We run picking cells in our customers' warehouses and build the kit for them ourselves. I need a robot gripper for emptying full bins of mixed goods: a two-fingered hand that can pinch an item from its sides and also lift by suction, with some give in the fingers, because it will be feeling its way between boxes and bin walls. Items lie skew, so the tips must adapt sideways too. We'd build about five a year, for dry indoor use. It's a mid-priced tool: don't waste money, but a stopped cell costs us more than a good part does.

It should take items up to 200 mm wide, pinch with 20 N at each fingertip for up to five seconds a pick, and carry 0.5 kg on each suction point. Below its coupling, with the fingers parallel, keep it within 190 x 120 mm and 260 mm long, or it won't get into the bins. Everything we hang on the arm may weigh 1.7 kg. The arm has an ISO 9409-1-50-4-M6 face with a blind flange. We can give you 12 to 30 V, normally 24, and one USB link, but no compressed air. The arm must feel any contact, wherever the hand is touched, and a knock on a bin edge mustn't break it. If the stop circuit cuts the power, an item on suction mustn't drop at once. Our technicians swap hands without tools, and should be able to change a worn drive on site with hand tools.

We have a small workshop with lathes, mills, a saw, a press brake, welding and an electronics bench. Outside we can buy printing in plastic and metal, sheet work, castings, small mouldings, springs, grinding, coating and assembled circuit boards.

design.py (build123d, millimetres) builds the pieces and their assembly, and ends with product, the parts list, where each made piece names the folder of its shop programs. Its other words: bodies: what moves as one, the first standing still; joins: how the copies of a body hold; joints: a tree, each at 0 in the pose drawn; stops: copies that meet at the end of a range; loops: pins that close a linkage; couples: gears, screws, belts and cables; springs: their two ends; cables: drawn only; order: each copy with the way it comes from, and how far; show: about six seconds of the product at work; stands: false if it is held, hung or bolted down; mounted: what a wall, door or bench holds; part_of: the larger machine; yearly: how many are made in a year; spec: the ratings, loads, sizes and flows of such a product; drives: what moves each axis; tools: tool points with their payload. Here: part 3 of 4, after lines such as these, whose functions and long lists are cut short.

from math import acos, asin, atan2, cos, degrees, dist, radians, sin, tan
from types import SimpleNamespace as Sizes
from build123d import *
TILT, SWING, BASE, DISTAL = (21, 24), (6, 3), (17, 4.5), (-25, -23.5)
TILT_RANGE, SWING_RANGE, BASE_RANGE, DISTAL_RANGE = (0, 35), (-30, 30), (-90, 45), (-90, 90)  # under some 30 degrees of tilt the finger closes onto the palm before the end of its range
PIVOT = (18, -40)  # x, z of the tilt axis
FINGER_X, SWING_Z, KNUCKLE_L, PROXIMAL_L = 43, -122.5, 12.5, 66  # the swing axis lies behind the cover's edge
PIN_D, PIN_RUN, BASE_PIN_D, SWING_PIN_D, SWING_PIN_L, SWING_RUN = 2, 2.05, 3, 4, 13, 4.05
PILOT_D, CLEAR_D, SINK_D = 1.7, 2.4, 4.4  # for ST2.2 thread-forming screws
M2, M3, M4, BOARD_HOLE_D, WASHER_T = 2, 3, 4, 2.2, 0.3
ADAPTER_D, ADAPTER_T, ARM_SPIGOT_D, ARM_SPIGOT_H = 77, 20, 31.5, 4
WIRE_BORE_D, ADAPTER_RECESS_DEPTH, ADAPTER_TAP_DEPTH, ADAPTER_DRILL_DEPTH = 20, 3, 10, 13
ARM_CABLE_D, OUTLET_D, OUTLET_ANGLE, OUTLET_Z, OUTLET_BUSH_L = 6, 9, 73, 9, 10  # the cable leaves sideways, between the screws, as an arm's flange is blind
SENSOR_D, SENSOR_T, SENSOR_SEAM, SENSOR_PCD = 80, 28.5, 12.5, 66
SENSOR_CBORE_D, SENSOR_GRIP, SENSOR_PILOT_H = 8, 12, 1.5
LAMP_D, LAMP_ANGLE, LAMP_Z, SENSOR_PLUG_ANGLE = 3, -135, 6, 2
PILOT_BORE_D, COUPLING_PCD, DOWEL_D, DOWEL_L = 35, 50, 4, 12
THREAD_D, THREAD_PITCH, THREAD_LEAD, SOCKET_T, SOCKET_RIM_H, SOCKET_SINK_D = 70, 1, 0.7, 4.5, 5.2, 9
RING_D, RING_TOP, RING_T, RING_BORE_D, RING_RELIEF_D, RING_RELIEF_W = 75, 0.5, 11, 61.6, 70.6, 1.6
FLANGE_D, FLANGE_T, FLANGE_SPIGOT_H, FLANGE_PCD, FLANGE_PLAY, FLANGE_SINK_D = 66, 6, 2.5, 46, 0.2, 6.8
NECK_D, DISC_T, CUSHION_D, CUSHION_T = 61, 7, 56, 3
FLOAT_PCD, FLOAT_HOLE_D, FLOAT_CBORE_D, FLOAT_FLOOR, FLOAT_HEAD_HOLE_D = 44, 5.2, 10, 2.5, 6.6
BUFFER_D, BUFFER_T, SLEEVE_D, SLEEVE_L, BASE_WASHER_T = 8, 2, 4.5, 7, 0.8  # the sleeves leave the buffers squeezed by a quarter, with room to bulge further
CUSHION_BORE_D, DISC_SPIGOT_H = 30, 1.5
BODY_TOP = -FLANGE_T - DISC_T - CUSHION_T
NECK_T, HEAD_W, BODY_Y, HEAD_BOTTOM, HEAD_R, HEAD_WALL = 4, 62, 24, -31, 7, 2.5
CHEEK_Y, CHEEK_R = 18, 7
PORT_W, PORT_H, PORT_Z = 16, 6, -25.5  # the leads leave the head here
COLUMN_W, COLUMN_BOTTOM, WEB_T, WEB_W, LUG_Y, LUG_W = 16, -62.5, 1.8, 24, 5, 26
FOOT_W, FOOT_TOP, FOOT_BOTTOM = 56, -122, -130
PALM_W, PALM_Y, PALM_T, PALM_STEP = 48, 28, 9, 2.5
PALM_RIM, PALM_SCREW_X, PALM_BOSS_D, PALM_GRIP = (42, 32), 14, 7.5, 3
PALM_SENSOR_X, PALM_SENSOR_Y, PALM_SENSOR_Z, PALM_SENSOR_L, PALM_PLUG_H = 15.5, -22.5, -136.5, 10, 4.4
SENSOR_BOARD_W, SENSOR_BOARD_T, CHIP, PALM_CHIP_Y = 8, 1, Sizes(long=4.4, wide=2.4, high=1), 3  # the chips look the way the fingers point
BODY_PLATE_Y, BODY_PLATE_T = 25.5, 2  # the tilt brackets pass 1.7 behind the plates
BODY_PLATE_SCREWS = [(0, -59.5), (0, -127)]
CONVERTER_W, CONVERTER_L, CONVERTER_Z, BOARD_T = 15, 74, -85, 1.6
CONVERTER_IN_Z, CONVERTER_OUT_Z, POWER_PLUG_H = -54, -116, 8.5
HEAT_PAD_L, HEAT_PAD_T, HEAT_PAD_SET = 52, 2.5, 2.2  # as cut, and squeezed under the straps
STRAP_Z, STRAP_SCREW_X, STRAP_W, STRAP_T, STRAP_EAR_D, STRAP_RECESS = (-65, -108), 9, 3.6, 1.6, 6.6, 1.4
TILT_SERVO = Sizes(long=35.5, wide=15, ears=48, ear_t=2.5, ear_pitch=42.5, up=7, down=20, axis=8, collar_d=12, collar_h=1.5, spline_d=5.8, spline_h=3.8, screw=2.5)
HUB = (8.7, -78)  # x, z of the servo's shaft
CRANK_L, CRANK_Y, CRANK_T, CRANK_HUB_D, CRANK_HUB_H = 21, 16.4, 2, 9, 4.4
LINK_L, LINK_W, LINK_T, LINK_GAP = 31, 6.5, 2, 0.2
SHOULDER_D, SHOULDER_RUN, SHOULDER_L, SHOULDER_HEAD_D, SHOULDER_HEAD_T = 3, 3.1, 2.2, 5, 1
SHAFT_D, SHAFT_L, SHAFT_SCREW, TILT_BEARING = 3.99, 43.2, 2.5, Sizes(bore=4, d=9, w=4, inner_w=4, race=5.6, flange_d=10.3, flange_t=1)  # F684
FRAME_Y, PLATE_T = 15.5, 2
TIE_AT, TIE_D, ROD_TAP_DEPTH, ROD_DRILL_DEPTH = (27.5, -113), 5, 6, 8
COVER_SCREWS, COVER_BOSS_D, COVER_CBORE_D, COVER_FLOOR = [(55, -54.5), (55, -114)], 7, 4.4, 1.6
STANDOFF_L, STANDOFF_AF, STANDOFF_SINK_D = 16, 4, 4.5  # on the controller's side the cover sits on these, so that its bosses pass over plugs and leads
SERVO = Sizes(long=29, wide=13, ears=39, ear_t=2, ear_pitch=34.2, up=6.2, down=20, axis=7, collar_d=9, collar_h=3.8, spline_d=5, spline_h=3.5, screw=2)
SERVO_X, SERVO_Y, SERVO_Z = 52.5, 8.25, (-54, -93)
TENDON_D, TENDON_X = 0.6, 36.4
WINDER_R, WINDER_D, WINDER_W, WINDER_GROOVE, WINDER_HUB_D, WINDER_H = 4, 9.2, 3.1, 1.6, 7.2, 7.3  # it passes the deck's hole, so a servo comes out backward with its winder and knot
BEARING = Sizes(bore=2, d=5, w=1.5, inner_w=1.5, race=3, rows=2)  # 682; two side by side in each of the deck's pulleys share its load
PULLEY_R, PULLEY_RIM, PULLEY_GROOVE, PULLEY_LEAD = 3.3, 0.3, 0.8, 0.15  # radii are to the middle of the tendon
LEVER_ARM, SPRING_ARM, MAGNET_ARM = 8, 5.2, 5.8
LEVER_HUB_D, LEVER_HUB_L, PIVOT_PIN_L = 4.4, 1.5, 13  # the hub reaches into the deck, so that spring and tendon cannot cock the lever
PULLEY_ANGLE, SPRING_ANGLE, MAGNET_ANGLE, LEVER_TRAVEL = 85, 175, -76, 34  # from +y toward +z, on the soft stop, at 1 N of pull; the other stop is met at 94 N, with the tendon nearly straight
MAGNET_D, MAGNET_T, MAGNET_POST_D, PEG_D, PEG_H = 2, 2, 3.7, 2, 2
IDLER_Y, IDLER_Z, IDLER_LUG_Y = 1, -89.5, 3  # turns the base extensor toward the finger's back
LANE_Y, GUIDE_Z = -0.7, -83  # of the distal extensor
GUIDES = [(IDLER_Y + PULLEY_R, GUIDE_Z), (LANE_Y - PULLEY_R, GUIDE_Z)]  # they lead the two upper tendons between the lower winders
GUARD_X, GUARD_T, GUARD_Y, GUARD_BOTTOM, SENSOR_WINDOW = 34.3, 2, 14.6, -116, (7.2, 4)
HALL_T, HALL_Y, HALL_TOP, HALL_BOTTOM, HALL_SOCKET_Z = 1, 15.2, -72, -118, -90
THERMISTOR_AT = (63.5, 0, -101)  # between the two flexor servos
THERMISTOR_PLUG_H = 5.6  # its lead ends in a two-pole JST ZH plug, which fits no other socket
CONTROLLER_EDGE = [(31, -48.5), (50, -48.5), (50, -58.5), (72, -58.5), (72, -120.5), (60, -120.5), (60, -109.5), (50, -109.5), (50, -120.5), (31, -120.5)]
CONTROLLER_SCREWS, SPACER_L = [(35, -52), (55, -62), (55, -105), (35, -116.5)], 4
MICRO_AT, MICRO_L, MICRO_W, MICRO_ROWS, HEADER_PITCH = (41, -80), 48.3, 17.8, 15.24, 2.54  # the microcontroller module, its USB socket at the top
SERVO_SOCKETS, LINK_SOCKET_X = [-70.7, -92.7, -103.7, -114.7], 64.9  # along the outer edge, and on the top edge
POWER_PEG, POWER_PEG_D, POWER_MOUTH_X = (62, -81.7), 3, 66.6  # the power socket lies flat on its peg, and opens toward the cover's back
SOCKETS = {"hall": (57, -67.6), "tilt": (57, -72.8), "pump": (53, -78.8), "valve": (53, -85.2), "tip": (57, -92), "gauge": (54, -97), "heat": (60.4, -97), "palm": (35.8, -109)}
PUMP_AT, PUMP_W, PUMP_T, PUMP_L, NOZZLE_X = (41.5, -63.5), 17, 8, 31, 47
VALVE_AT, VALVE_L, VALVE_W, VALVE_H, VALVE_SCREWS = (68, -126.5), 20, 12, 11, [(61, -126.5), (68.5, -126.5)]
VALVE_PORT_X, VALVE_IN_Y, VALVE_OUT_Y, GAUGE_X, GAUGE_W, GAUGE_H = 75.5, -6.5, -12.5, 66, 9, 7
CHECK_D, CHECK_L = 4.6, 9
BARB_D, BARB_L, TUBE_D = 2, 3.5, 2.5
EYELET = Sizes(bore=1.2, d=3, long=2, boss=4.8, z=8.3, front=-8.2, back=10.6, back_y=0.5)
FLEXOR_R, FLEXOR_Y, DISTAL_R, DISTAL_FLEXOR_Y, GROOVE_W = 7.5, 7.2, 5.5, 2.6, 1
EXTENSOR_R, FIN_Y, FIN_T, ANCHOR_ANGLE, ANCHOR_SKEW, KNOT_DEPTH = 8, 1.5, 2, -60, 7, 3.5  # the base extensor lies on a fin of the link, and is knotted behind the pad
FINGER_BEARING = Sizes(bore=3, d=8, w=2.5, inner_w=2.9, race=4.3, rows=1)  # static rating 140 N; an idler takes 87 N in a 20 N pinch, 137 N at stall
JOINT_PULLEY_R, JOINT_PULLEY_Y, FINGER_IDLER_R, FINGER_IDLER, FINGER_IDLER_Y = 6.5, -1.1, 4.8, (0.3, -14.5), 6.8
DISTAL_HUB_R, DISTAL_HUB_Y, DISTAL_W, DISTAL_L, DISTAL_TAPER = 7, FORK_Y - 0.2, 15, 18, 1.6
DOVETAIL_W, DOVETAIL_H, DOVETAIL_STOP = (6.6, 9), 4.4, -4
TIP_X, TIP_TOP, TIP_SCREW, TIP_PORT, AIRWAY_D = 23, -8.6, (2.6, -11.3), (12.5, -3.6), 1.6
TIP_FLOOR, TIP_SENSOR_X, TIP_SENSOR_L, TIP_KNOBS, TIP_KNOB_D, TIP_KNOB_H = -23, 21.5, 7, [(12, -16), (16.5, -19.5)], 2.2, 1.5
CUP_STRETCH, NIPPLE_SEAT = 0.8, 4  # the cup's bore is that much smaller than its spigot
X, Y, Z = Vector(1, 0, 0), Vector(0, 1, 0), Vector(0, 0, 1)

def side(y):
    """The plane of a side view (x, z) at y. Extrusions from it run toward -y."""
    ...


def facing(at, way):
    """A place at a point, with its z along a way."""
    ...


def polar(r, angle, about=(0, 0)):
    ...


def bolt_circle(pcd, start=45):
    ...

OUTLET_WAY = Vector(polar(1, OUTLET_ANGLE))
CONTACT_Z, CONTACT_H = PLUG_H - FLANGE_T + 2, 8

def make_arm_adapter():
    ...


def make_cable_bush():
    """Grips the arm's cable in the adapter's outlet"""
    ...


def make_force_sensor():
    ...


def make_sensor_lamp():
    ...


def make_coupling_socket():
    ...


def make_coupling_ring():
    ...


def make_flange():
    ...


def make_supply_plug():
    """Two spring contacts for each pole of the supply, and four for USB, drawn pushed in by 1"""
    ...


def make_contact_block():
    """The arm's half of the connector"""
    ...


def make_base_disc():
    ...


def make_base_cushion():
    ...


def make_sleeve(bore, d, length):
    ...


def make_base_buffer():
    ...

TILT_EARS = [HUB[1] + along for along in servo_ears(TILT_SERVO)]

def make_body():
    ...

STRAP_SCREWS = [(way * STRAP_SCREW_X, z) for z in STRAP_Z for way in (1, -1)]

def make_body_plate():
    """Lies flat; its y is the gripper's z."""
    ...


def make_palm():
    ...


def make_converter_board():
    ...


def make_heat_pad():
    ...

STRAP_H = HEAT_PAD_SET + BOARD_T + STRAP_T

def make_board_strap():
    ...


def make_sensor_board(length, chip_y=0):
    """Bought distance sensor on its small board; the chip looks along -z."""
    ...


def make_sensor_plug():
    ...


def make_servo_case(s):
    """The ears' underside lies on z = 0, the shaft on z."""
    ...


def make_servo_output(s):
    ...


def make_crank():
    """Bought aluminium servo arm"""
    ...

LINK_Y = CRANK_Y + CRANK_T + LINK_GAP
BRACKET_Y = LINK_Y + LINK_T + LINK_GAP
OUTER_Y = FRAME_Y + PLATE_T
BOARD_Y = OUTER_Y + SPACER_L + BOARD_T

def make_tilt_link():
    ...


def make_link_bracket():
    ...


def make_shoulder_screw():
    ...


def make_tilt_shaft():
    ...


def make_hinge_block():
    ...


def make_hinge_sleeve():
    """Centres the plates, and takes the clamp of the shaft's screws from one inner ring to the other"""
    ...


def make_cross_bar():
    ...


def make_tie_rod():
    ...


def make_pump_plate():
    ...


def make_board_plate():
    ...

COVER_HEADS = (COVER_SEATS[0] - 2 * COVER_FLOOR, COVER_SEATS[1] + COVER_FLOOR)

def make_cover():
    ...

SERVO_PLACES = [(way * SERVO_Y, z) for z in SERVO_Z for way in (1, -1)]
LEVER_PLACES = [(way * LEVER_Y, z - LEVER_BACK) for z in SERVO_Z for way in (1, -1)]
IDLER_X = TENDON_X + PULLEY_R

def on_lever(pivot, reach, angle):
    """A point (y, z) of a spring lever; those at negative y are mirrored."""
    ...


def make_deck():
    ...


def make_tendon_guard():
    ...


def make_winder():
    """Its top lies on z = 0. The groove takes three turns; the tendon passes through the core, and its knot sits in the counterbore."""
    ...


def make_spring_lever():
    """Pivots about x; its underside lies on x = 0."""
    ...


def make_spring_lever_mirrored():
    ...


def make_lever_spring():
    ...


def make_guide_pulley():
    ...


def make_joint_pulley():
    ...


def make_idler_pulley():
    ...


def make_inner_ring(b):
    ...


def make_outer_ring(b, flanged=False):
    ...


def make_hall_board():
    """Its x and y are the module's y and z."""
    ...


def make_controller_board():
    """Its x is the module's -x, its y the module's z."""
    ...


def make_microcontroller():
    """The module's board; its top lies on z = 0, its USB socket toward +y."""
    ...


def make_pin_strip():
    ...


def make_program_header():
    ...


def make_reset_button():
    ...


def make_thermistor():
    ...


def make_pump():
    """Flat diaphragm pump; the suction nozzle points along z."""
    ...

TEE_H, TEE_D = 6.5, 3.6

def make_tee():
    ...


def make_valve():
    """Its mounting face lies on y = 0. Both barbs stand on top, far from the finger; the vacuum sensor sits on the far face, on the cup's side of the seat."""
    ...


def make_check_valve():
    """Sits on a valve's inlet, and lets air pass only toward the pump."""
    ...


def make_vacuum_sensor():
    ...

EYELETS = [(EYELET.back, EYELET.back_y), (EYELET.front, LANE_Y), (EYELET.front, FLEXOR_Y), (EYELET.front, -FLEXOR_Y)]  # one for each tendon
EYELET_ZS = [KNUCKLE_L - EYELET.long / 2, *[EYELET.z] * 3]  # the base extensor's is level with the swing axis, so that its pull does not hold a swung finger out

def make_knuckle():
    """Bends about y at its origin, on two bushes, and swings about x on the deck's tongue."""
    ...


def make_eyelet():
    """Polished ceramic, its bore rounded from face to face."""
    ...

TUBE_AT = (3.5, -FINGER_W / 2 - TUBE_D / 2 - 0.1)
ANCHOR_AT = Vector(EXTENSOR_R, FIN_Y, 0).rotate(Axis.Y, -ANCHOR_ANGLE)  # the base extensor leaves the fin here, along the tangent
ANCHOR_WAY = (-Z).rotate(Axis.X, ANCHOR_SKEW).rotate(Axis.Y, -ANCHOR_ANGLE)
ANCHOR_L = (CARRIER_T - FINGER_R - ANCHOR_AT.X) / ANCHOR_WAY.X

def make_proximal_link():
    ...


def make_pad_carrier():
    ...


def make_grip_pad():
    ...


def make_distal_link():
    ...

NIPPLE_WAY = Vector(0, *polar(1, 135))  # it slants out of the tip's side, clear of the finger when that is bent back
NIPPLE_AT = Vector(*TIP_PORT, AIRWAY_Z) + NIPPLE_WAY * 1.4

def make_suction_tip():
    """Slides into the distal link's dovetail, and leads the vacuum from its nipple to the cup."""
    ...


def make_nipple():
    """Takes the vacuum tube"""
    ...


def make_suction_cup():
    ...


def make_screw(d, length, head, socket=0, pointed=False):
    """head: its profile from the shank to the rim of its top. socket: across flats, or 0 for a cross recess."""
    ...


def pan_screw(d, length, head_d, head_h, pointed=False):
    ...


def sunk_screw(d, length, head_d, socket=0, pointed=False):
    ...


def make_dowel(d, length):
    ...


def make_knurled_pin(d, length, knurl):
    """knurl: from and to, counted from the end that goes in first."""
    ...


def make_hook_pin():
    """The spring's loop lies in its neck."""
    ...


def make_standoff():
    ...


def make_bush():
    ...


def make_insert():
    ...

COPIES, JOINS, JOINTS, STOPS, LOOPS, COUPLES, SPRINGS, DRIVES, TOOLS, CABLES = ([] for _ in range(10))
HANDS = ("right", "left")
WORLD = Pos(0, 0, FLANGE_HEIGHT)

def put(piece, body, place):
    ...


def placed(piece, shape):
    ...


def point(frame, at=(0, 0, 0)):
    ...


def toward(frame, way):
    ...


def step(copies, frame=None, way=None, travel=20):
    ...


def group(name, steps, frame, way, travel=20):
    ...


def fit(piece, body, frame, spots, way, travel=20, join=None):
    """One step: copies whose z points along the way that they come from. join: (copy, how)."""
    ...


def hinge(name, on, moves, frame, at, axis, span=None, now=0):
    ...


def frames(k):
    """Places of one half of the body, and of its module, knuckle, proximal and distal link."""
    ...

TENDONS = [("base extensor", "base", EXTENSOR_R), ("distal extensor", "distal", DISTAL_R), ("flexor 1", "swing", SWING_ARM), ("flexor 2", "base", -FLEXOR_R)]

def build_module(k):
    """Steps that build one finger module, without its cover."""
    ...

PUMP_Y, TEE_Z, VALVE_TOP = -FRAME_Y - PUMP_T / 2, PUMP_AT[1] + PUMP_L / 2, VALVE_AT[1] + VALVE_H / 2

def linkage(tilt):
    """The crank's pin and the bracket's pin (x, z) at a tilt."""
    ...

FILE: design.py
def build_half(k):
    """Steps that put one tilt drive into the body and hang its module on."""
    hand, (H, M, *_) = HANDS[k], frames(k)
    module, crank, link = f"{hand} module", f"{hand} crank", f"{hand} link"
    (pin_x, pin_z), (tip_x, tip_z) = linkage(TILT[k])
    hinge(f"{hand} tilt", "base", module, H, (PIVOT[0], 0, PIVOT[1]), -Y, TILT_RANGE, TILT[k])
    hinge(crank, "base", crank, H, (HUB[0], CRANK_Y, HUB[1]), -Y)
    hinge(link, crank, link, H, (pin_x, LINK_Y, pin_z), -Y)
    LOOPS.append({"between": [link, module], "at": point(H, (tip_x, BRACKET_Y, tip_z)), "axis": toward(H, -Y)})
    steps, rings = [], []
    for way in (1, -1):
        place = H * facing((PIVOT[0], way * CHEEK_Y, PIVOT[1]), way * Y)
        rings.append([put("Tilt bearing inner", module, place), put("Tilt bearing outer", "base", place)])
        JOINS.append([rings[-1][1], "Body-1", "press"])
        steps.append(step(rings[-1], H, -way * Y, 8))
    along = Vector(pin_x - HUB[0], 0, pin_z - HUB[1])
    case = put("Tilt servo", "base", H * Location(Plane((HUB[0], LUG_Y, HUB[1]), Z, Y)))
    output, horn = (put(piece, crank, H * Location(Plane((HUB[0], y, HUB[1]), along, Y))) for piece, y in (("Tilt servo output", LUG_Y), ("Crank", CRANK_Y)))
    rod = put("Tilt link", link, H * Location(Plane((pin_x, LINK_Y, pin_z), (tip_x - pin_x, 0, tip_z - pin_z), Y)))
    DRIVES.append({"joint": f"{hand} tilt", "by": [case, output], "rated": 2, "peak": 4, "speed": 150})  # the torque limit of 1.7 N m, times 2.35 to 3.5 in the linkage; the speed is the mean at 24 V
    steps += [step([case, output], H, Y, 45), fit("Long screw", "base", H, [(HUB[0], LUG_Y + TILT_SERVO.ear_t, z) for z in TILT_EARS], Y, 25),
              *group(crank, [step(horn), step(rod, H, Y), fit("Shoulder screw", link, H, [(pin_x, LINK_Y - SHOULDER_L, pin_z)], -Y)], H, Y),
              fit("Crank screw", crank, H, [(HUB[0], CRANK_Y + CRANK_T, HUB[1])], Y)]
    inside, shaft = build_module(k), put("Tilt shaft", module, H * facing((PIVOT[0], 0, PIVOT[1]), Y))
    ring_y = CHEEK_Y + TILT_BEARING.w  # a screw in each end of the shaft clamps the inner rings to the hinge sleeve
    clamps = [fit("Shaft screw", module, H, [(PIVOT[0], way * ring_y, PIVOT[1])], way * Y) for way in (1, -1)]
    return steps, [*group(module, inside, H, X, 120), step(shaft, H, -Y, 50), *clamps, fit("Shoulder screw", link, H, [(tip_x, LINK_Y + LINK_T + SHOULDER_L, tip_z)], Y)]


def build_gripper():
    """Machine screws go in with threadlocker. Tendons are reeved before each guard is closed, leads and tubes laid before the covers."""
    W = WORLD
    body = put("Body", "base", W)
    steps = [step(body), fit("Insert", "base", W, [(*at, BODY_TOP) for at in bolt_circle(FLOAT_PCD)], Z, 10, (body, "press"))]  # all inserts are melted in
    palm = put("Palm", "base", W * Pos(0, 0, FOOT_BOTTOM))
    inside = [step(palm)]
    for way in (1, -1):
        place = W * Pos(way * PALM_SENSOR_X, PALM_SENSOR_Y, PALM_SENSOR_Z)
        sensor = [put("Palm sensor", "base", place), put("Palm sensor plug", "base", place * Location(Plane((0, 4 - PALM_SENSOR_L / 2, SENSOR_BOARD_T + PALM_PLUG_H / 2), X, -Y)))]
        JOINS.extend([[sensor[0], palm, "glue"], [*sensor, "solder"]])
        inside.append(step(sensor, W, Z))
    halves = [build_half(k) for k in (0, 1)]
    steps += [*halves[0][0], *halves[1][0], *halves[0][1], *halves[1][1],
              *group("palm", inside, W, -Z), fit("Long screw", "base", W, [(way * PALM_SCREW_X, 0, FOOT_BOTTOM - PALM_GRIP) for way in (1, -1)], -Z)]
    for k in (0, 1):
        H = frames(k)[0]
        steps += [step(put("Body plate", "base", H * Location(side(-BODY_PLATE_Y))), H, -Y), fit("Plate screw", "base", H, [(x, -BODY_PLATE_Y - BODY_PLATE_T, z) for x, z in BODY_PLATE_SCREWS], -Y)]
    face = -BODY_PLATE_Y - BODY_PLATE_T
    front = lambda out, z: W * Location(side(face - out)) * Pos(0, z)
    steps += [step(put("Heat pad", "base", front(0, sum(STRAP_Z) / 2)), W, -Y), step(put("Converter board", "base", front(HEAT_PAD_SET, CONVERTER_Z)), W, -Y),
              step([put("Board strap", "base", front(0, z)) for z in STRAP_Z], W, -Y), fit("M2 screw", "base", W, [(x, face - STRAP_H + STRAP_RECESS, z) for x, z in STRAP_SCREWS], -Y)]

    disc, seat = put("Base disc", "base", W * Pos(0, 0, -FLANGE_T)), -FLANGE_T - DISC_T + FLOAT_FLOOR
    floating = lambda piece, z: fit(piece, "base", W, [(*at, z) for at in bolt_circle(FLOAT_PCD)], Z)
    steps += [step(put("Base cushion", "base", W * Pos(0, 0, BODY_TOP)), W, Z),
              *group("disc", [step(disc), fit("Insert", "base", W, [(*at, -FLANGE_T) for at in bolt_circle(FLANGE_PCD, 22.5)], Z, 10, (disc, "press"))], W, Z),
              floating("Base sleeve", BODY_TOP), floating("Base buffer", seat), floating("Base washer", BODY_TOP + SLEEVE_L), floating("Base screw", BODY_TOP + SLEEVE_L + BASE_WASHER_T)]
    ring, flange = put("Coupling ring", "base", W * Pos(0, 0, RING_TOP)), put("Flange", "base", W)
    steps += [step(ring, W, Z), step(flange, W, Z), fit("Flange screw", "base", W, [(*at, 0) for at in bolt_circle(FLANGE_PCD, 22.5)], Z),
              fit("Supply plug", "base", W, [(0, 0, DISC_SPIGOT_H - FLANGE_T)], Z, 12, (flange, "glue"))]
    for k in (0, 1):
        M, module = frames(k)[1], f"{HANDS[k]} module"
        steps += [step(put("Cover", module, M), M, X, 80), *(fit("Cover screw", module, M, [(x, y, z) for x, z in COVER_SCREWS], way * Y, 25) for way, y in zip((-1, 1), COVER_HEADS))]

    # Arm side: adapter, force sensor and socket stay on the arm; the ring draws the flange into the socket
    S = W * Pos(0, 0, SOCKET_T)
    adapter, sensor, socket = put("Arm adapter", "base", S * Pos(0, 0, SENSOR_T)), put("Force sensor", "base", S), put("Coupling socket", "base", W)
    lamp = put("Sensor lamp", "base", S * facing((*polar(SENSOR_D / 2 - 4, LAMP_ANGLE), LAMP_Z), polar(1, LAMP_ANGLE)))
    contacts = put("Contact block", "base", W * Pos(0, 0, CONTACT_Z))
    JOINS.append([contacts, sensor, "glue"])
    bush = fit("Cable bush", "base", S, [OUTLET_WAY * ADAPTER_D / 2 + Z * (SENSOR_T + OUTLET_Z)], OUTLET_WAY, 20, (adapter, "press"))
    arm_side = [step(adapter), bush, step([sensor, lamp], W, -Z), step(contacts, W, -Z),
                fit("Sensor screw", "base", S, [(*at, SENSOR_T - SENSOR_GRIP) for at in bolt_circle(SENSOR_PCD, 0)], -Z, 45), step(socket, W, -Z),
                fit("Socket screw", "base", W, [(*at, 0) for at in bolt_circle(COUPLING_PCD)], -Z), fit("Dowel", "base", S, [(COUPLING_PCD / 2, 0, 3.5)], -Z, 20, (socket, "press"))]
    return steps + group("arm side", arm_side, W, Z)


ORDER = build_gripper()


# Tendons

def run(body, frame, *spots):
    return [(body, Vector(point(frame, at))) for at in spots]


def passes(body, at, way):
    return [body, [round(v, 3) for v in at], [round(v, 4) for v in Vector(way).normalized()]]


def spans(wheels):
    """Start, end and direction of the straight runs of a cord over wheels (u, v, radius) in a plane; it turns left round a positive radius."""
    for (u0, v0, r0), (u1, v1, r1) in zip(wheels, wheels[1:]):
        angle = degrees(atan2(v1 - v0, u1 - u0) - asin((r1 - r0) / dist((u0, v0), (u1, v1))))
        yield polar(r0, angle - 90, (u0, v0)), polar(r1, angle - 90, (u1, v1)), polar(1, angle)


def reeve(body, frame, space, wheels):
    """Points of a tendon over wheels. space(u, v, n) gives the place in the frame of a point of their plane on wheel n."""
    through, last = [], None
    for n, (start, end, way) in enumerate(spans(wheels)):
        a, b = space(*start, n), space(*end, n + 1)
        if last and last[0] * way[0] + last[1] * way[1] < 0.5:  # the middle of a long wrap
            middle = degrees(atan2(last[1] + way[1], last[0] + way[0]))
            u, v, r = wheels[n]
            at, ahead = polar(r, middle - 90, (u, v)), polar(1, middle)
            through.append(passes(body, point(frame, space(*at, n)), toward(frame, Vector(space(*ahead, n)) - Vector(space(0, 0, n)))))
        through += [passes(body, point(frame, at), toward(frame, Vector(b) - Vector(a))) for at, r in ((a, wheels[n][2]), (b, wheels[n + 1][2])) if r]
        last = way
    return through


def build_tendons(k):
    hand, (half, M, K, P, D) = HANDS[k], frames(k)
    module, knuckle, proximal, distal = (f"{hand} {link}" for link in ("module", "knuckle", "proximal", "distal"))
    at = lambda body, frame, spot, way: passes(body, point(frame, spot), toward(frame, way))
    for n, ((tendon, *_), (y, z), pivot, eye) in enumerate(zip(TENDONS, SERVO_PLACES, LEVER_PLACES, EYELETS)):
        way, eye_z = 1 if y > 0 else -1, EYELET_ZS[n] + EYELET.long / 2
        below = SWING_Z - KNUCKLE_L + eye_z
        wheels = [(y, z, -way * WINDER_R), (*on_lever(pivot, LEVER_ARM, PULLEY_ANGLE), -way * PULLEY_R), (*pivot, way * PULLEY_R)]
        wheels += [(*GUIDES[n], way * PULLEY_R), ((IDLER_Y, LANE_Y)[n], IDLER_Z, 0)] if n < 2 else [(eye[1], below, 0)]
        through = [at(f"{hand} {tendon} winder", M, (TENDON_X, y, z + WINDER_R), way * Y), *reeve(module, M, lambda u, v, i: (TENDON_X, u, v), wheels)]
        if tendon == "base extensor":
            (start, end, ahead), = spans([(IDLER_X, IDLER_Z, PULLEY_R), (FINGER_X + eye[0], below, 0)])
            through += [*reeve(module, M, lambda u, v, i: (u, IDLER_Y, v), [(TENDON_X, SERVO_Z[0], 0), (IDLER_X, IDLER_Z, PULLEY_R), (*end, 0)]),
                        at(module, M, (end[0] - 2 * ahead[0], eye[1], end[1] - 2 * ahead[1]), (ahead[0], 0, ahead[1])), at(knuckle, K, (*eye, eye_z), -Z),
                        *reeve(knuckle, K, lambda u, v, i: (u, (eye[1], FIN_Y)[i], v), [(eye[0], eye_z, 0), (0, 0, -EXTENSOR_R)]),
                        *(at(proximal, P, ANCHOR_AT + ANCHOR_WAY * along, ANCHOR_WAY) for along in (0, ANCHOR_L - KNOT_DEPTH + 1))]
        else:
            r, back, lanes = (JOINT_PULLEY_R, 1, (JOINT_PULLEY_Y, JOINT_PULLEY_Y, 0)) if n == 1 else (FLEXOR_R, -1, (eye[1], way * FINGER_IDLER_Y, way * DISTAL_FLEXOR_Y))
            through += [at(knuckle, K, (*eye, eye_z), -Z), *reeve(knuckle, K, lambda u, v, i: (u, (eye[1], lanes[0])[i], v), [(eye[0], eye_z, 0), (0, 0, r)]),
                        *reeve(proximal, P, lambda u, v, i: (u, lanes[i], v), [(0, 0, r), (*FINGER_IDLER, -FINGER_IDLER_R), (0, -PROXIMAL_L, -back * DISTAL_R)]),
                        at(distal, D, (back * DISTAL_R * sin(radians(21)), lanes[2], -DISTAL_R * cos(radians(21))), (-back * cos(radians(21)), 0, -sin(radians(21)))),
                        *(at(distal, D, (0, lanes[2], z), -Z) for z in (-DISTAL_HUB_R - 1, DOVETAIL_H - DISTAL_L + 1))]
        CABLES.append({"d": TENDON_D, "finish": "white cord", "through": through})


# Wires and tubes

def lay(d, colours, *runs):
    """Cores side by side, one of each colour. They follow a chain of straight legs, and round each corner from the middle of one leg to the middle of the next."""
    for core, colour in enumerate(colours):
        shift = Vector(1, 1, 1).normalized() * d * (core - (len(colours) - 1) / 2)
        stops = [(body, at + shift) for stretch in runs for body, at in stretch]
        legs = list(zip(stops, stops[1:]))
        through = [passes(body, a if n == 0 else b if n == len(legs) - 1 else (a + b) / 2, b - a) for n, ((body, a), (_, b)) in enumerate(legs)]
        CABLES.append({"d": d, "finish": colour if colour == "clear" else f"{colour} plastic", "through": through})


RED, ORANGE, BLUE, BROWN, DARK = "#d8402a", "#f08a3c", "#2a7ad8", "#7a4028", "#26262c"
PAIR, SERVO_LEAD, SIGNAL_LEAD, SENSOR_LEAD, TUBE = [RED, DARK], [BROWN, RED, ORANGE, BLUE], [BROWN, ORANGE, BLUE], [RED, "white", DARK], ["clear"]
OVER_Y = BOARD_Y + 8.8  # leads cross the controller's parts here
GAP_X = 76  # and pass between the servos and the cover's back


def to_socket(name, way=1, height=4.7):
    """The last legs of a lead, which comes from the cover's back (way 1) or from the body (-1)."""
    x, z = SOCKETS[name]
    return (x + 2 * way, OVER_Y + height - 4, z), (x, BOARD_Y + height, z)


def round_back(name, **plug):
    z = SOCKETS[name][1] - 1
    return (GAP_X - 1, 16, z), (GAP_X - 1.5, OVER_Y - 1.5, z), *to_socket(name, **plug)


def tilt_lead(aside):
    """The first leg of a lead from the top of a tilt servo."""
    return [(HUB[0] + aside, LUG_Y - TILT_SERVO.down + 2, HUB[1] + TILT_SERVO.axis + z) for z in (0, 4.5)]


def wire_module(k):
    hand, (H, M, K, P, D) = HANDS[k], frames(k)
    inside, proximal, distal = (lambda *spots, link=link, frame=frame: run(f"{hand} {link}", frame, *spots) for link, frame in (("module", M), ("proximal", P), ("distal", D)))
    mouth_x, mouth_y, back = CONTROLLER_EDGE[3][0], BOARD_Y + 2.4, SERVO_X + SERVO.down - 2
    for (y, z), socket in zip(SERVO_PLACES, SERVO_SOCKETS):
        top = z + SERVO.axis
        coil = [(back, y, top + 5), (back - 7, y - 3, top + 9), (back - 14, y + 1, top + 4), (back - 6, y + 7, top + 1.5), (GAP_X, y + 5, top + 2), (GAP_X, y + 5, top - 10)]
        loop = coil if z == SERVO_Z[0] else [(back, y, top + 5), (GAP_X + 2, y + 1, top + 5)]
        lay(0.9, SERVO_LEAD, inside((back, y, top), *loop, (GAP_X + 2, 14, socket), (GAP_X + 2, mouth_y, socket), (mouth_x, mouth_y, socket)))
    x, y, z = THERMISTOR_AT
    lay(0.6, [DARK, DARK], inside((x + 2.5, y, z + 3), (x + 4.5, y, z + 3), (GAP_X + 1, y, z + 3), *round_back("heat", height=THERMISTOR_PLUG_H)))
    valve_y = VALVE_W - FRAME_Y
    hanging = [(VALVE_PORT_X - 1, 6, VALVE_AT[1] - 2), (68, 14, -133), (63, 24, -134), (60, 24, -145), (55, 24, -145), (58, 24, -133)]  # the valve's lead hangs in a loop under the cover
    lay(0.8, PAIR, inside((VALVE_PORT_X - 1, valve_y, VALVE_AT[1] - 2), *hanging, (61, OVER_Y - 1, -121), (61, OVER_Y, -100), *to_socket("valve")))
    lay(0.7, SENSOR_LEAD, inside((GAUGE_X, valve_y + GAUGE_H, VALVE_AT[1]), (GAUGE_X, 10, VALVE_AT[1]), (GAP_X - 1, 11, -120), (GAP_X - 1, 11, -104), *round_back("gauge")))
    face = GUARD_X - GUARD_T - HALL_T
    lay(0.5, [RED, *["white"] * 4, DARK], inside((face - 1.5, 0, HALL_SOCKET_Z + 3), (face - 2, 0, -79), (face - 2, 12, -77), (face - 2, OVER_Y + 1, -75), (44, OVER_Y + 1, -68), *to_socket("hall", -1)))
    lay(0.9, SIGNAL_LEAD, run("base", H, *tilt_lead(2), (19, -11, -67), (22, 0, -74)),
        inside((29.7, 9, -68), (29.7, OVER_Y + 1, -66), (44, OVER_Y + 2, -73), *to_socket("tilt", -1, 6)))
    fold = [(GAP_X - 1, y, z) for y, z in ((-1, -102), (3.5, -102), (3.5, -124), (8, -124))]  # slack behind the servos, for the finger's whole range
    lay(0.4, ["#3050c8"] * 2 + ["#c0283c"] * 2, distal((TIP_X + 1, SENSOR_BOARD_W / 2, TIP_FLOOR), (TIP_X + 1, 10, TIP_FLOOR), (17, 9.5, -16), (8, 10, -11)),  # the tip sensor's lead runs outside the finger
        proximal((-5, 12, -64), (-7, 12, -42), (8, 15, -28), (20, 7, -14)), inside((GAP_X + 4, 3, -138), (GAP_X + 3, 3, -116), *fold, (GAP_X - 1, 9, -98), *round_back("tip")))
    beside = -OUTER_Y - TUBE_D / 2 - 0.2  # the tube rises from the valve, arches over outside the pump plate, passes close to both bending axes, and slides in the link's eyes
    arch = [(VALVE_PORT_X, VALVE_OUT_Y, z) for z in (VALVE_TOP + BARB_L, -108)] + [(VALVE_PORT_X, beside, -89), (49.5, beside, -89), (49.5, beside, -115), (49, beside, -131)]
    lay(TUBE_D, TUBE, inside(*arch), proximal(*((*TUBE_AT, z) for z in (-9, -27, -54))),
        distal((3, TUBE_AT[1] - 1, 4), *(NIPPLE_AT + NIPPLE_WAY * (NIPPLE_SEAT + BARB_L + out) for out in (6, 0))))

def wire_gripper():
    base = lambda *spots: run("base", WORLD, *spots)
    right, left = (lambda *spots, k=k: run(f"{HANDS[k]} module", frames(k)[1], *spots) for k in (0, 1))
    arm_face = SOCKET_T + SENSOR_T + ADAPTER_T
    outlet, bend, inner, outer = SOCKET_T + SENSOR_T + OUTLET_Z, 3 * ARM_CABLE_D, -4.5, ADAPTER_D / 2 + 5
    course = [(inner, CONTACT_Z + CONTACT_H, Z), (inner, outlet - bend, Z), (inner + bend, outlet, OUTLET_WAY), (outer, outlet, OUTLET_WAY), (outer + bend, outlet + bend, Z)]
    CABLES.append({"d": ARM_CABLE_D, "finish": f"{DARK} plastic", "through": [passes("base", point(WORLD, OUTLET_WAY * r + Z * z), way) for r, z, way in course]})
    lay(3, [DARK], base(*((*polar(SENSOR_D / 2 + 0.8, SENSOR_PLUG_ANGLE), z) for z in (SOCKET_T + SENSOR_T - 2, arm_face - 10, arm_face))))

    plug_y = -BODY_PLATE_Y - BODY_PLATE_T - HEAT_PAD_SET - BOARD_T - POWER_PLUG_H
    from_plug = lambda x, y, port_x: [(x, y, DISC_SPIGOT_H - FLANGE_T), (x, y, PORT_Z), (port_x, -BODY_Y + 8, PORT_Z), (port_x, -BODY_Y - 6, PORT_Z)]
    for colour, row in zip(PAIR, (-1.5, 1.5)):  # 24 V, two wires a pole
        for x in (1.5, -1.5):
            lay(1.5, [colour], base(*from_plug(x, 2.5 + row / 1.5, 3.6 + x / 1.8 + row * 1.1), (5 + x, -33, -38 + row), (3 + x, plug_y - 10 + row, -38 + row), (x, plug_y - 10 + row, CONVERTER_IN_Z + row), (x, plug_y, CONVERTER_IN_Z + row)))
    for n, (colour, d, twist) in enumerate((("#9a5cc0", 1.5, 1.7), ("white", 1.5, 1.7), (DARK, 1.5, 1.7), (RED, 0.8, 0))):  # USB: three cores twisted round its 5 V
        twisted = [tuple(Vector(spot) + Vector(0, *polar(twist, 120 * (n + turn)))) for turn, spot in enumerate([(-15, -34, -28), (-23, -32, -23), (-30, -32, -19), (-37, -31, -16)])]
        x = MICRO_AT[0] + 1.5 * (n - 1.5)
        lay(d, [colour], base(*from_plug(1.5 * n - 3, -2.5, 1.5 * n - 6.4), *twisted), left((x + 8, 27, -33.5), (x, BOARD_Y + 5.5, -46), (x, BOARD_Y + 5.5, MICRO_AT[1] + MICRO_L / 2)))
    palm = lambda way: [(way * PALM_SENSOR_X, y, PALM_SENSOR_Z + 3.4) for y in (-PALM_Y - 3, 1.5 - PALM_Y)]
    sleeve = [(-12, -33, -72), (-8, -39, -84), (6, -39, -88), (20, -34, -83), (35, -34, -91), (42, -33, -104), (35, -31, -116), (15, -30, -117), (15, -41, -111), (33, -37, -115), (32, -32, -131), *palm(1)]
    bows = [(-14, -38, -40), (-25, -38, -51), (-22, -36, -63)], [(-5, -35, -44), (-12, -35, -55), (-13, -34, -64)], [(-6, -37, -43), (-14, -36, -53), (-16, -35, -62)]
    palm_x, palm_z = SOCKETS["palm"]
    from_socket = lambda n: left((palm_x + n - 1.5, BOARD_Y + 4.7, palm_z), (palm_x + n - 1.5, OVER_Y + 1.5, palm_z + 1), (palm_x + n - 3, OVER_Y + 1.5, -70), (27 + n, 30, -44 - n))
    for n, (colour, bow) in enumerate(zip((ORANGE, BLUE, BROWN), bows)):  # from the left controller to the palm sensors, the last stretch in a sleeve
        lay(1, [colour], from_socket(n), base((-14, -31, -33 - n), (n - 3, -33, -27), (n, -36, -37), *bow, *sleeve))
    lay(1, [RED], from_socket(3), base((-13, -28, -35), (-6, -36, -20), (5, -38, -21), (13, -29, -34), (15, -30, -46), (15, -22.5, -51), (17, -22.5, -66),  # their 5 V, behind the plate
                                       (17, -22.5, -112), (11.5, -21, FOOT_TOP + 1.2), (11, -32, FOOT_TOP + 1.2), *palm(1)))
    lay(1.8, [DARK], base(*sleeve))
    lay(1.2, [DARK], base(*((way * PALM_SENSOR_X, y, FOOT_BOTTOM - 3) for way, y in ((-1, -23.5), (-1, -15), (-1, -8), (1, -8), (1, -15), (1, -23.5)))))  # four cores from one to the other, inside the palm

    to_power = lambda dz: [(x, y, POWER_PEG[1] + dz) for x, y in ((GAP_X + 3.3, 14), (GAP_X + 3.3, BOARD_Y + 2.2), (POWER_MOUTH_X + 2, BOARD_Y + 2.2), (POWER_MOUTH_X, BOARD_Y + 2.2))]
    from_converter = lambda x, row, out: [(x, y, CONVERTER_OUT_Z + row) for y in (plug_y, plug_y - out)]
    for colour, row in zip(PAIR, (1.5, -1.5)):  # 7.4 V to the left module
        x = 2 - row / 1.5
        lay(1.8, [colour], base(*from_converter(3, row, 8), (13 + x, plug_y - 8, -112 + row), (9 + x, -43, -94), (3 + x, -43, -70), (x - 7, -42, -56), (-16, -33, -48 + x)),
            left((28, 32, x - 66), (44, OVER_Y + 1, x - 66), (62, OVER_Y - 1, x - 66), (GAP_X + 1, 29, x - 66), (GAP_X + 2, 3, x - 66), (GAP_X + 3.3, 3, POWER_PEG[1] + row), *to_power(row)))
    lay(3.5, ["#3a3c44"], base(*from_converter(-3, 0, 12), (-2, -50, -92), (4, -47, -64), (18, -33, -47)),  # and to the right one
        right((21, -21.5, -66), (27, -23.5, -86), (29, -22, -108), (52, -22.2, -107.5), (60, -20, -107.5), (GAP_X + 3, -19.8, -107.5), (GAP_X + 3, 0, -104), (GAP_X + 3, 4, -92)))
    for colour, row in zip(PAIR, (1.5, -1.5)):  # whose two cores go on to the plug
        lay(1.8, [colour], right((GAP_X + 3, 4 - row / 2, -92), (GAP_X + 3.3, 6 - row, POWER_PEG[1] + row - 1), *to_power(row)))
    over_plate = [(7, -27.5, -44), (7, -22, -53), (7, -21.5, -64)], [(5, -27.5, -44), (4, -23, -52), (-9.6, -21.5, -52), (-9.6, 13, -51), (-9.6, 13, -63)]
    for k, behind in enumerate(over_plate):  # 24 V to each tilt servo, up beside the converter and over the plate's edge
        x = 8.5 - 2 * k
        lay(1, PAIR, base(*from_converter(0, 0, 5), (x, plug_y - 5, -108), (x, -38, -92), (x, -37, -54), (x, -36, -44), *behind), run("base", frames(k)[0], *tilt_lead(5)[::-1]))
    lay(4.2, [DARK], base((10.2, -43.6, -93), (9.6, -43.2, -90), (9, -43, -87)))  # tape round the left module's pair
    link = [(LINK_SOCKET_X, BOARD_Y + 2.2, CONTROLLER_EDGE[2][1] + z) for z in (0, 15)]
    lay(3.5, ["#2c2e38"], left(*link, (63, 30, -28)), base((-42, -41, 3), (-14, -49, 3), (14, -42, -8)),  # from controller to controller
        right((45, -26, -24), (28, -20, -49), (26, -19.6, -60), (27, -19.6, -83), (50, -19.6, -81.5), (60, -19.9, -81.5), (GAP_X + 2.8, -19.9, -81.5), (GAP_X + 2.8, -2, -75), (GAP_X + 2, 0, -44), *link[::-1]))
    x = PUMP_AT[0] + 5
    lay(0.8, PAIR, right((x, PUMP_Y - 3, PUMP_AT[1] - PUMP_L / 2), (x, PUMP_Y - 3, -85.5), (62, PUMP_Y, -85.5), (GAP_X, PUMP_Y + 1, -85.5), (GAP_X - 2, -4, -86), *round_back("pump")))

    inlet = [(VALVE_PORT_X, VALVE_IN_Y, z) for z in (-70, -96, VALVE_TOP + CHECK_L + BARB_L)]
    branch, top = TEE_Z + TEE_H - 1.6, TEE_Z + TEE_H + BARB_L
    lay(TUBE_D, TUBE, right((NOZZLE_X + TEE_D / 2 + BARB_L, PUMP_Y, branch), (62, PUMP_Y, branch), (GAP_X + 1, -13, -45), *inlet))
    lay(TUBE_D, TUBE, right((NOZZLE_X, PUMP_Y, top), (NOZZLE_X, PUMP_Y, top + 9), (46, 12, -27)), base((30, 40, -17), (-4, 50, -10), (-38, 34, -12)), left((54, -11, -38), (GAP_X + 1, -10, -43), *inlet))


# Rails: 24 V (12 to 30 V; 6.6 A at peak, 10 A at 12 V) comes from the arm through the supply plug, with USB; the arm's stop circuit cuts it.
# The converter (12 A fuse, clamp diode, two step-downs) passes the fused 24 V on to the tilt servos (at most 1.6 A each), and makes 7.4 V, 5 A for each module: a red and black pair leads to the left controller,
# a thick lead to the right one. A module takes 2.8 A in a 20 N pinch, 3.9 A with three servos stalled. Behind a diode, so that USB cannot feed the drives, each controller makes its own 5 V, 0.3 A.
# Per controller: four tendon servos (1.1 A; pulse and position each) on the edge sockets, the tilt servo's pulse and position on "tilt", four Hall sensors on "hall", the thermistor on "heat",
# the vacuum sensor on "gauge", the tip sensor (I2C, 0x29) on "tip"; valve and pump (right only) on transistors with flyback diodes. The left controller has the USB, and leads the right one by SPI.
# The two palm sensors hang on the left controller's "palm" (I2C, 0x52 and 0x53). There are no brakes.
# Vacuum: pump, tee, and for each cup a check valve and a 3/2 valve. A valve at rest joins its cup to its check valve; switched, it shuts that way and vents the cup.
# So each cup keeps its vacuum at a stop, and when the other cup is open or leaks.
for hand in (0, 1):
    build_tendons(hand)
    wire_module(hand)
wire_gripper()

if __name__ == "__main__":
    assembly = Compound(children=[
        *placed("Arm adapter", make_arm_adapter()),  # Arm adapter
        *placed("Cable bush", make_cable_bush()),  # Cable bush
        *placed("Force sensor", make_force_sensor()),  # Force sensor
        *placed("Sensor lamp", make_sensor_lamp()),  # Sensor lamp
        *placed("Sensor screw", make_screw(M4, 20, [(2, 0), (3.5, 0), (3.5, 3.6), (3.15, 4)], 3)),  # Sensor screw
        *placed("Coupling socket", make_coupling_socket()),  # Coupling socket
        *placed("Socket screw", sunk_screw(M4, 10, 8.96, 2.5)),  # Socket screw
        *placed("Dowel", make_dowel(DOWEL_D, DOWEL_L)),  # Dowel
        *placed("Coupling ring", make_coupling_ring()),  # Coupling ring
        *placed("Flange", make_flange()),  # Flange
        *placed("Flange screw", sunk_screw(M3, 10, 6.72, 2)),  # Flange screw
        *placed("Supply plug", make_supply_plug()),  # Supply plug
        *placed("Contact block", make_contact_block()),  # Contact block
        *placed("Base disc", make_base_disc()),  # Base disc
        *placed("Insert", make_insert()),  # Insert
        *placed("Base cushion", make_base_cushion()),  # Base cushion
        *placed("Base buffer", make_base_buffer()),  # Base buffer
        *placed("Base sleeve", make_sleeve(3.2, SLEEVE_D, SLEEVE_L)),  # Base sleeve
        *placed("Base washer", make_sleeve(3.2, 9, BASE_WASHER_T)),  # Base washer
        *placed("Base screw", make_screw(M3, 12, [(1.5, 0), (2.85, 0), (2.85, 0.3), (2.3, 1.1), (1.3, 1.65)], 2)),  # Base screw
        *placed("Body", make_body()),  # Body
        *placed("Body plate", make_body_plate()),  # Body plate
        *placed("Plate screw", sunk_screw(2.2, 9.5, SINK_D, pointed=True)),  # Plate screw
        *placed("Palm", make_palm()),  # Palm
        *placed("Palm sensor", make_sensor_board(PALM_SENSOR_L, PALM_CHIP_Y)),  # Palm sensor
        *placed("Palm sensor plug", make_sensor_plug()),  # Palm sensor plug
        *placed("Heat pad", make_heat_pad()),  # Heat pad
        *placed("Converter board", make_converter_board()),  # Converter board
        *placed("Board strap", make_board_strap()),  # Board strap
        *placed("Tilt servo", make_servo_case(TILT_SERVO)),  # Tilt servo
        *placed("Tilt servo output", make_servo_output(TILT_SERVO)),  # Tilt servo output
        *placed("Crank", make_crank()),  # Crank
        *placed("Crank screw", pan_screw(2.5, 5, 5, 2.1)),  # Crank screw
        *placed("Tilt link", make_tilt_link()),  # Tilt link
        *placed("Shoulder screw", make_shoulder_screw()),  # Shoulder screw
        *placed("Link bracket", make_link_bracket()),  # Link bracket
        *placed("Tilt shaft", make_tilt_shaft()),  # Tilt shaft
        *placed("Shaft screw", pan_screw(SHAFT_SCREW, 5, 5, 2.1)),  # Shaft screw
        *placed("Tilt bearing inner", make_inner_ring(TILT_BEARING)),  # Tilt bearing inner
        *placed("Tilt bearing outer", make_outer_ring(TILT_BEARING, flanged=True)),  # Tilt bearing outer
        *placed("Hinge block", make_hinge_block()),  # Hinge block
        *placed("Hinge sleeve", make_hinge_sleeve()),  # Hinge sleeve
        *placed("Cross bar", make_cross_bar()),  # Cross bar
        *placed("Tie rod", make_tie_rod()),  # Tie rod
        *placed("Pump plate", make_pump_plate()),  # Pump plate
        *placed("Board plate", make_board_plate()),  # Board plate
        *placed("Standoff", make_standoff()),  # Standoff
        *placed("Standoff screw", sunk_screw(M2, 5, 4.48, 1.3)),  # Standoff screw
        *placed("Cover", make_cover()),  # Cover
        *placed("Cover screw", pan_screw(M2, 5, 4, 1.6)),  # Cover screw
        *placed("Deck", make_deck()),  # Deck
        *placed("Tendon servo", make_servo_case(SERVO)),  # Tendon servo
        *placed("Tendon servo output", make_servo_output(SERVO)),  # Tendon servo output
        *placed("Winder", make_winder()),  # Winder
        *placed("Spring lever", make_spring_lever()),  # Spring lever
        *placed("Spring lever mirrored", make_spring_lever_mirrored()),  # Spring lever mirrored
        *placed("Lever spring", make_lever_spring()),  # Lever spring
        *placed("Magnet", make_dowel(MAGNET_D, MAGNET_T)),  # Magnet
        *placed("Guide pulley", make_guide_pulley()),  # Guide pulley
        *placed("Joint pulley", make_joint_pulley()),  # Joint pulley
        *placed("Idler pulley", make_idler_pulley()),  # Idler pulley
        *placed("Finger bearing inner", make_inner_ring(FINGER_BEARING)),  # Finger bearing inner
        *placed("Finger bearing outer", make_outer_ring(FINGER_BEARING)),  # Finger bearing outer
        *placed("Pulley bearing inner", make_inner_ring(BEARING)),  # Pulley bearing inner
        *placed("Pulley bearing outer", make_outer_ring(BEARING)),  # Pulley bearing outer
        *placed("Lever pin", make_knurled_pin(PIN_D, 6, (0.3, 2.6))),  # Lever pin
        *placed("Idler pin", make_knurled_pin(PIN_D, 2 * IDLER_LUG_Y, (4.6, 5.7))),  # Idler pin
        *placed("Swing pin", make_knurled_pin(SWING_PIN_D, SWING_PIN_L, (11, 12.6))),  # Swing pin
        *placed("Pivot pin", make_knurled_pin(PIN_D, PIVOT_PIN_L, (0.3, 3))),  # Pivot pin
        *placed("Anchor pin", make_knurled_pin(PIN_D, 20, (18.3, 19.7))),  # Anchor pin
        *placed("Base pin", make_knurled_pin(BASE_PIN_D, 20, (18.3, 19.7))),  # Base pin
        *placed("Finger pin", make_knurled_pin(PIN_D, 20, (18.3, 19.7))),  # Finger pin
        *placed("Hook pin", make_hook_pin()),  # Hook pin
        *placed("Tendon guard", make_tendon_guard()),  # Tendon guard
        *placed("Hall board", make_hall_board()),  # Hall board
        *placed("Thermistor", make_thermistor()),  # Thermistor
        *placed("Controller board", make_controller_board()),  # Controller board
        *placed("Microcontroller", make_microcontroller()),  # Microcontroller
        *placed("Pin strip", make_pin_strip()),  # Pin strip
        *placed("Program header", make_program_header()),  # Program header
        *placed("Reset button", make_reset_button()),  # Reset button
        *placed("Spacer", make_sleeve(2.2, 4, SPACER_L)),  # Spacer
        *placed("Pump", make_pump()),  # Pump
        *placed("Tee", make_tee()),  # Tee
        *placed("Valve", make_valve()),  # Valve
        *placed("Check valve", make_check_valve()),  # Check valve
        *placed("Vacuum sensor", make_vacuum_sensor()),  # Vacuum sensor
        *placed("Knuckle", make_knuckle()),  # Knuckle
        *placed("Bush", make_bush()),  # Bush
        *placed("Eyelet", make_eyelet()),  # Eyelet
        *placed("Proximal link", make_proximal_link()),  # Proximal link
        *placed("Pad carrier", make_pad_carrier()),  # Pad carrier
        *placed("Grip pad", make_grip_pad()),  # Grip pad
        *placed("Distal link", make_distal_link()),  # Distal link
        *placed("Suction tip", make_suction_tip()),  # Suction tip
        *placed("Nipple", make_nipple()),  # Nipple
        *placed("Tip sensor", make_sensor_board(TIP_SENSOR_L)),  # Tip sensor
        *placed("Suction cup", make_suction_cup()),  # Suction cup
        *placed("Sunk screw", sunk_screw(2.2, 6.5, SINK_D, pointed=True)),  # Sunk screw
        *placed("Short screw", pan_screw(2.2, 6.5, 4.2, 1.8, pointed=True)),  # Short screw
        *placed("Long screw", pan_screw(2.2, 9.5, 4.2, 1.8, pointed=True)),  # Long screw
        *placed("Washer", make_sleeve(2.2, 5, WASHER_T)),  # Washer
        *placed("Long M2 screw", pan_screw(M2, 8, 4, 1.6)),  # Long M2 screw
        *placed("M2 screw", pan_screw(M2, 6, 4, 1.6)),  # M2 screw
    ])

BLACK, GREEN = "black plastic", "#2c7a4a plastic"
FORCE_SENSOR = "six-axis force-torque sensor 80 x 28.5, hollow, keyed, with status lamp, 24 V"
PALM_SENSOR = "proximity sensor board 8 x 10 with plug, 5 V, I2C address 0x52 or 0x53 by a solder bridge"
MICRO = "Arduino Micro with pin headers"
TILT_SERVO_NAME = "brushless mini servo 35.5 x 15, steel gears, 2 N m at 12 V, 445 deg/s at 24 V, torque limit set to 1.7 N m, position feedback, thermal cut-back, 12 to 30 V, at most 1.6 A"
TENDON_SERVO_NAME = "winch-type hobby servo 29 x 13 x 30, metal gears, 0.47 N m, 2.5 turns, 750 deg/s, position feedback, 7.4 V 1.1 A"
TILT_BEARING_NAME = "flanged ball bearing F684, 4 x 9 x 4, shielded"
PULLEY_BEARING = "miniature ball bearing 682, 2 x 5 x 1.5, open, greased"
FINGER_BEARING_NAME = "miniature ball bearing 3 x 8 x 2.5, wide inner ring"


def made(folder, material, finish, **more):
    return {"folder": folder, "material": material, "finish": finish, **more}


def unit(name, material, finish, grams, **more):
    return {"bought": name, "material": material, "finish": finish, "grams": grams, **more}


def thread(d, pitch, start, end, male=False):
    return {"male": male, "d": d, "pitch": pitch, "from": list(start), "to": list(end)}


def output_thread(s, pitch):
    top = s.up + s.collar_h + s.spline_h
    return thread(s.screw, pitch, (0, 0, top), (0, 0, top - 6))


def knurled_pin(d, length):
    return unit(f"hardened pin {d} x {length}, knurled at one end", "steel", "steel", round(0.0062 * d * d * length, 2))


def sunk_tapping(length, finish):
    return unit(f"countersunk screw for plastics 2.2 x {length}, cross recess", "steel", finish, round(0.03 * length, 2), threads=[thread(2.2, -0.8, (0, 0, -1.1), (0, 0, -length), male=True)])


def depth(joint):
    """How many joints lie between the base and this one."""
    return next((1 + depth(parent) for parent in JOINTS if parent["moves"] == joint["on"]), 0)


def pose(tilt, swing, base, distal, seconds):
    """A move of the show."""
    angles = zip(("tilt", "swing", "base", "distal"), (tilt, swing, base, distal), (TILT, SWING, BASE, DISTAL))
    return {"move": {f"{hand} {joint}": angle - now[k] for joint, angle, now in angles for k, hand in enumerate(HANDS)}, "seconds": seconds}


product = {
    "name": "Hybrid compliant two-finger gripper",
    "yearly": 5,
    "pieces": {
        "Arm adapter": made("arm_adapter", "aluminium 6061-T6", "aluminium", threads=[thread(M4, 0.7, (*at, 0), (*at, ADAPTER_TAP_DEPTH)) for at in bolt_circle(SENSOR_PCD, 0)]),
        "Cable bush": unit("strain relief bush for a 6 mm cable, 9 mm hole", "rubber", "black rubber", 0.7),
        "Force sensor": unit(FORCE_SENSOR, "aluminium", "aluminium", 330, threads=[thread(M4, 0.7, (*at, 0), (*at, 8)) for at in bolt_circle(COUPLING_PCD)]),
        "Sensor lamp": unit(FORCE_SENSOR, "PC", "#9be015 plastic", 0.1),
        "Sensor screw": {"bought": "ISO4762 M4x20"},
        "Coupling socket": made("coupling_socket", "aluminium 6061-T6", "black anodised", threads=[thread(THREAD_D, THREAD_PITCH, (0, 0, SOCKET_T - THREAD_LEAD), (0, 0, THREAD_LEAD - SOCKET_RIM_H), male=True)]),
        "Socket screw": {"bought": "ISO10642 M4x10"},
        "Dowel": {"bought": "ISO2338 4x12"},
        "Coupling ring": made("coupling_ring", "aluminium 6061-T6", "aluminium", threads=[thread(THREAD_D, THREAD_PITCH, (0, 0, 0), (0, 0, RING_RELIEF_W - FLANGE_T - RING_TOP))]),
        "Flange": made("flange", "aluminium 6061-T6", "#d8c85a anodised"),
        "Flange screw": {"bought": "ISO10642 M3x10"},
        "Supply plug": unit("power plug 14 mm, keyed, 8 spring contacts of 6 A, 24 V supply and USB", "PBT-GF30", BLACK, 3),
        "Contact block": unit("power inlet socket 20 mm, keyed, 8 flat contacts of 6 A, 24 V supply and USB from the arm", "PBT-GF30", BLACK, 5),
        "Base disc": made("base_disc", "PA12", BLACK),
        "Insert": {"bought": "INSERT M3x5"},
        "Base cushion": made("base_cushion", "rubber NR", "black rubber"),
        "Base buffer": made("base_buffer", "rubber NR", "black rubber"),
        "Base sleeve": unit("spacer sleeve 3.2 x 4.5 x 7, steel", "steel", "zinc steel", 0.43),
        "Base washer": unit("large washer M3, 3.2 x 9 x 0.8, ISO 7093", "steel", "zinc steel", 0.35),
        "Base screw": {"bought": "ISO7380 M3x12"},
        "Body": made("body", "PA12", BLACK),
        "Body plate": made("body_plate", "aluminium 5052-H32", "black anodised"),
        "Plate screw": sunk_tapping(9.5, "blackened steel"),
        "Palm": made("palm", "PA12", "white plastic"),
        "Palm sensor": unit(PALM_SENSOR, "FR4", GREEN, 0.3),
        "Palm sensor plug": unit(PALM_SENSOR, "PA6", BLACK, 0.2),
        "Heat pad": made("heat_pad", "silicone", "grey rubber"),
        "Converter board": made("converter_board", "FR4", GREEN),
        "Board strap": made("board_strap", "PA12", "white plastic"),
        "Tilt servo": unit(TILT_SERVO_NAME, "aluminium", "dark grey paint", 38),
        "Tilt servo output": unit(TILT_SERVO_NAME, "steel", "steel", 1.2, threads=[output_thread(TILT_SERVO, 0.45)]),
        "Crank": unit("aluminium servo arm 21 mm, 24-tooth spline", "aluminium", "aluminium", 1.2),
        "Crank screw": {"bought": "ISO7045 M2.5x5"},
        "Tilt link": made("tilt_link", "stainless steel 304", "stainless steel"),
        "Shoulder screw": unit("shoulder screw 3 x 2.2, M2 with locking patch, cross recess, brass", "brass", "brass", 0.3, threads=[thread(M2, 0.4, (0, 0, -SHOULDER_L), (0, 0, -SHOULDER_L - LINK_T), male=True)]),
        "Link bracket": made("link_bracket", "PA12", "white plastic"),
        "Tilt shaft": made("tilt_shaft", "brass C360", "brass", threads=[thread(SHAFT_SCREW, 0.45, (0, 0, way * SHAFT_L / 2), (0, 0, way * (SHAFT_L / 2 - ROD_TAP_DEPTH))) for way in (1, -1)]),
        "Shaft screw": {"bought": "ISO7045 M2.5x5"},
        "Tilt bearing inner": unit(TILT_BEARING_NAME, "steel", "steel", 0.35),
        "Tilt bearing outer": unit(TILT_BEARING_NAME, "steel", "steel", 0.8),
        "Hinge block": made("hinge_block", "PA12", BLACK),
        "Hinge sleeve": made("hinge_sleeve", "aluminium 6061-T6", "aluminium"),
        "Cross bar": made("cross_bar", "PA12", "grey plastic"),
        "Tie rod": made("tie_rod", "aluminium 6061-T6", "aluminium"),
        "Pump plate": made("pump_plate", "aluminium 5052-H32", "#8a8d80 anodised"),
        "Board plate": made("board_plate", "aluminium 5052-H32", "#8a8d80 anodised"),
        "Standoff": unit("hexagon standoff M2 x 16, female-female, 4 across flats, brass", "brass", "brass", 1.6, threads=[thread(M2, 0.4, (0, 0, z), (0, 0, end)) for z, end in ((0, 5), (STANDOFF_L, STANDOFF_L - 5))]),
        "Standoff screw": {"bought": "ISO10642 M2x5"},
        "Cover": made("cover", "PA12", "white plastic"),
        "Cover screw": {"bought": "ISO7045 M2x5"},
        "Deck": made("deck", "PA12", "#2f55c8 plastic"),
        "Tendon servo": unit(TENDON_SERVO_NAME, "PA6", "#2440b0 plastic", 22),
        "Tendon servo output": unit(TENDON_SERVO_NAME, "brass", "brass", 1, threads=[output_thread(SERVO, 0.4)]),
        "Winder": made("winder", "resin", "#f0b428 plastic"),
        "Spring lever": made("spring_lever", "PA12", "#27348b plastic"),
        "Spring lever mirrored": made("spring_lever_mirrored", "PA12", "#27348b plastic"),

        "Lever spring": made("lever_spring", "spring steel", "steel"),
        "Magnet": {"bought": "MAGNET 2x2"},
        "Guide pulley": made("guide_pulley", "brass C360", "brass"),
        "Joint pulley": made("joint_pulley", "brass C360", "brass"),
        "Idler pulley": made("idler_pulley", "brass C360", "brass"),
        "Finger bearing inner": unit(FINGER_BEARING_NAME, "steel", "steel", 0.16),
        "Finger bearing outer": unit(FINGER_BEARING_NAME, "steel", "steel", 0.4),
        "Pulley bearing inner": unit(PULLEY_BEARING, "steel", "steel", 0.05),
        "Pulley bearing outer": unit(PULLEY_BEARING, "steel", "steel", 0.1),
        "Lever pin": knurled_pin(PIN_D, 6),
        "Idler pin": knurled_pin(PIN_D, 2 * IDLER_LUG_Y),
        "Swing pin": knurled_pin(SWING_PIN_D, SWING_PIN_L),
        "Pivot pin": knurled_pin(PIN_D, PIVOT_PIN_L),
        "Anchor pin": knurled_pin(PIN_D, 20),
        "Base pin": knurled_pin(BASE_PIN_D, 20),
        "Finger pin": knurled_pin(PIN_D, 20),
        "Hook pin": unit("grooved pin with neck for a spring, DIN 1469 C 2 x 6", "steel", "steel", 0.14),
        "Tendon guard": made("tendon_guard", "PA12", BLACK),
        "Hall board": made("hall_board", "FR4", GREEN),
        "Thermistor": unit("NTC thermistor 10k, flat, with leads", "epoxy", BLACK, 0.2),
        "Controller board": made("controller_board", "FR4", GREEN),
        "Microcontroller": unit(MICRO, "FR4", "#1a6a68 plastic", 4),
        "Pin strip": unit(MICRO, "PBT-GF30", BLACK, 0.9),
        "Program header": unit(MICRO, "PBT-GF30", BLACK, 0.3),
        "Reset button": unit(MICRO, "PA6", "#d8d4c0 plastic", 0.2),
        "Spacer": unit("round spacer M2 x 4, bore 2.2, outside 4, nylon", "PA6", "white plastic", 0.03),
        "Pump": unit("flat diaphragm vacuum pump 31 x 17 x 8, 7.4 V 1.2 W, -0.45 bar, with check valve", "ABS", "#1a8ca8 plastic", 9),
        "Tee": unit("tube tee for 2.5 mm tube, with one socket", "PP", "white plastic", 0.1),
        "Valve": unit("miniature solenoid valve 3/2, normally open, 7.4 V 0.9 W, with gauge port", "PBT-GF30", BLACK, 8, threads=[thread(M2, 0.4, (x - VALVE_AT[0], 0, 0), (x - VALVE_AT[0], 4.5, 0)) for x, z in VALVE_SCREWS]),
        "Check valve": unit("miniature check valve 4.6 x 9, silicone disc, opens at 10 mbar, socket and barb for 2.5 mm tube", "PP", "white plastic", 0.2),
        "Vacuum sensor": unit("push-on vacuum sensor 9 x 9 x 7, 0 to -1 bar, analogue, 5 V", "PBT-GF30", "grey plastic", 0.7),
        "Knuckle": made("knuckle", "PA12", BLACK),
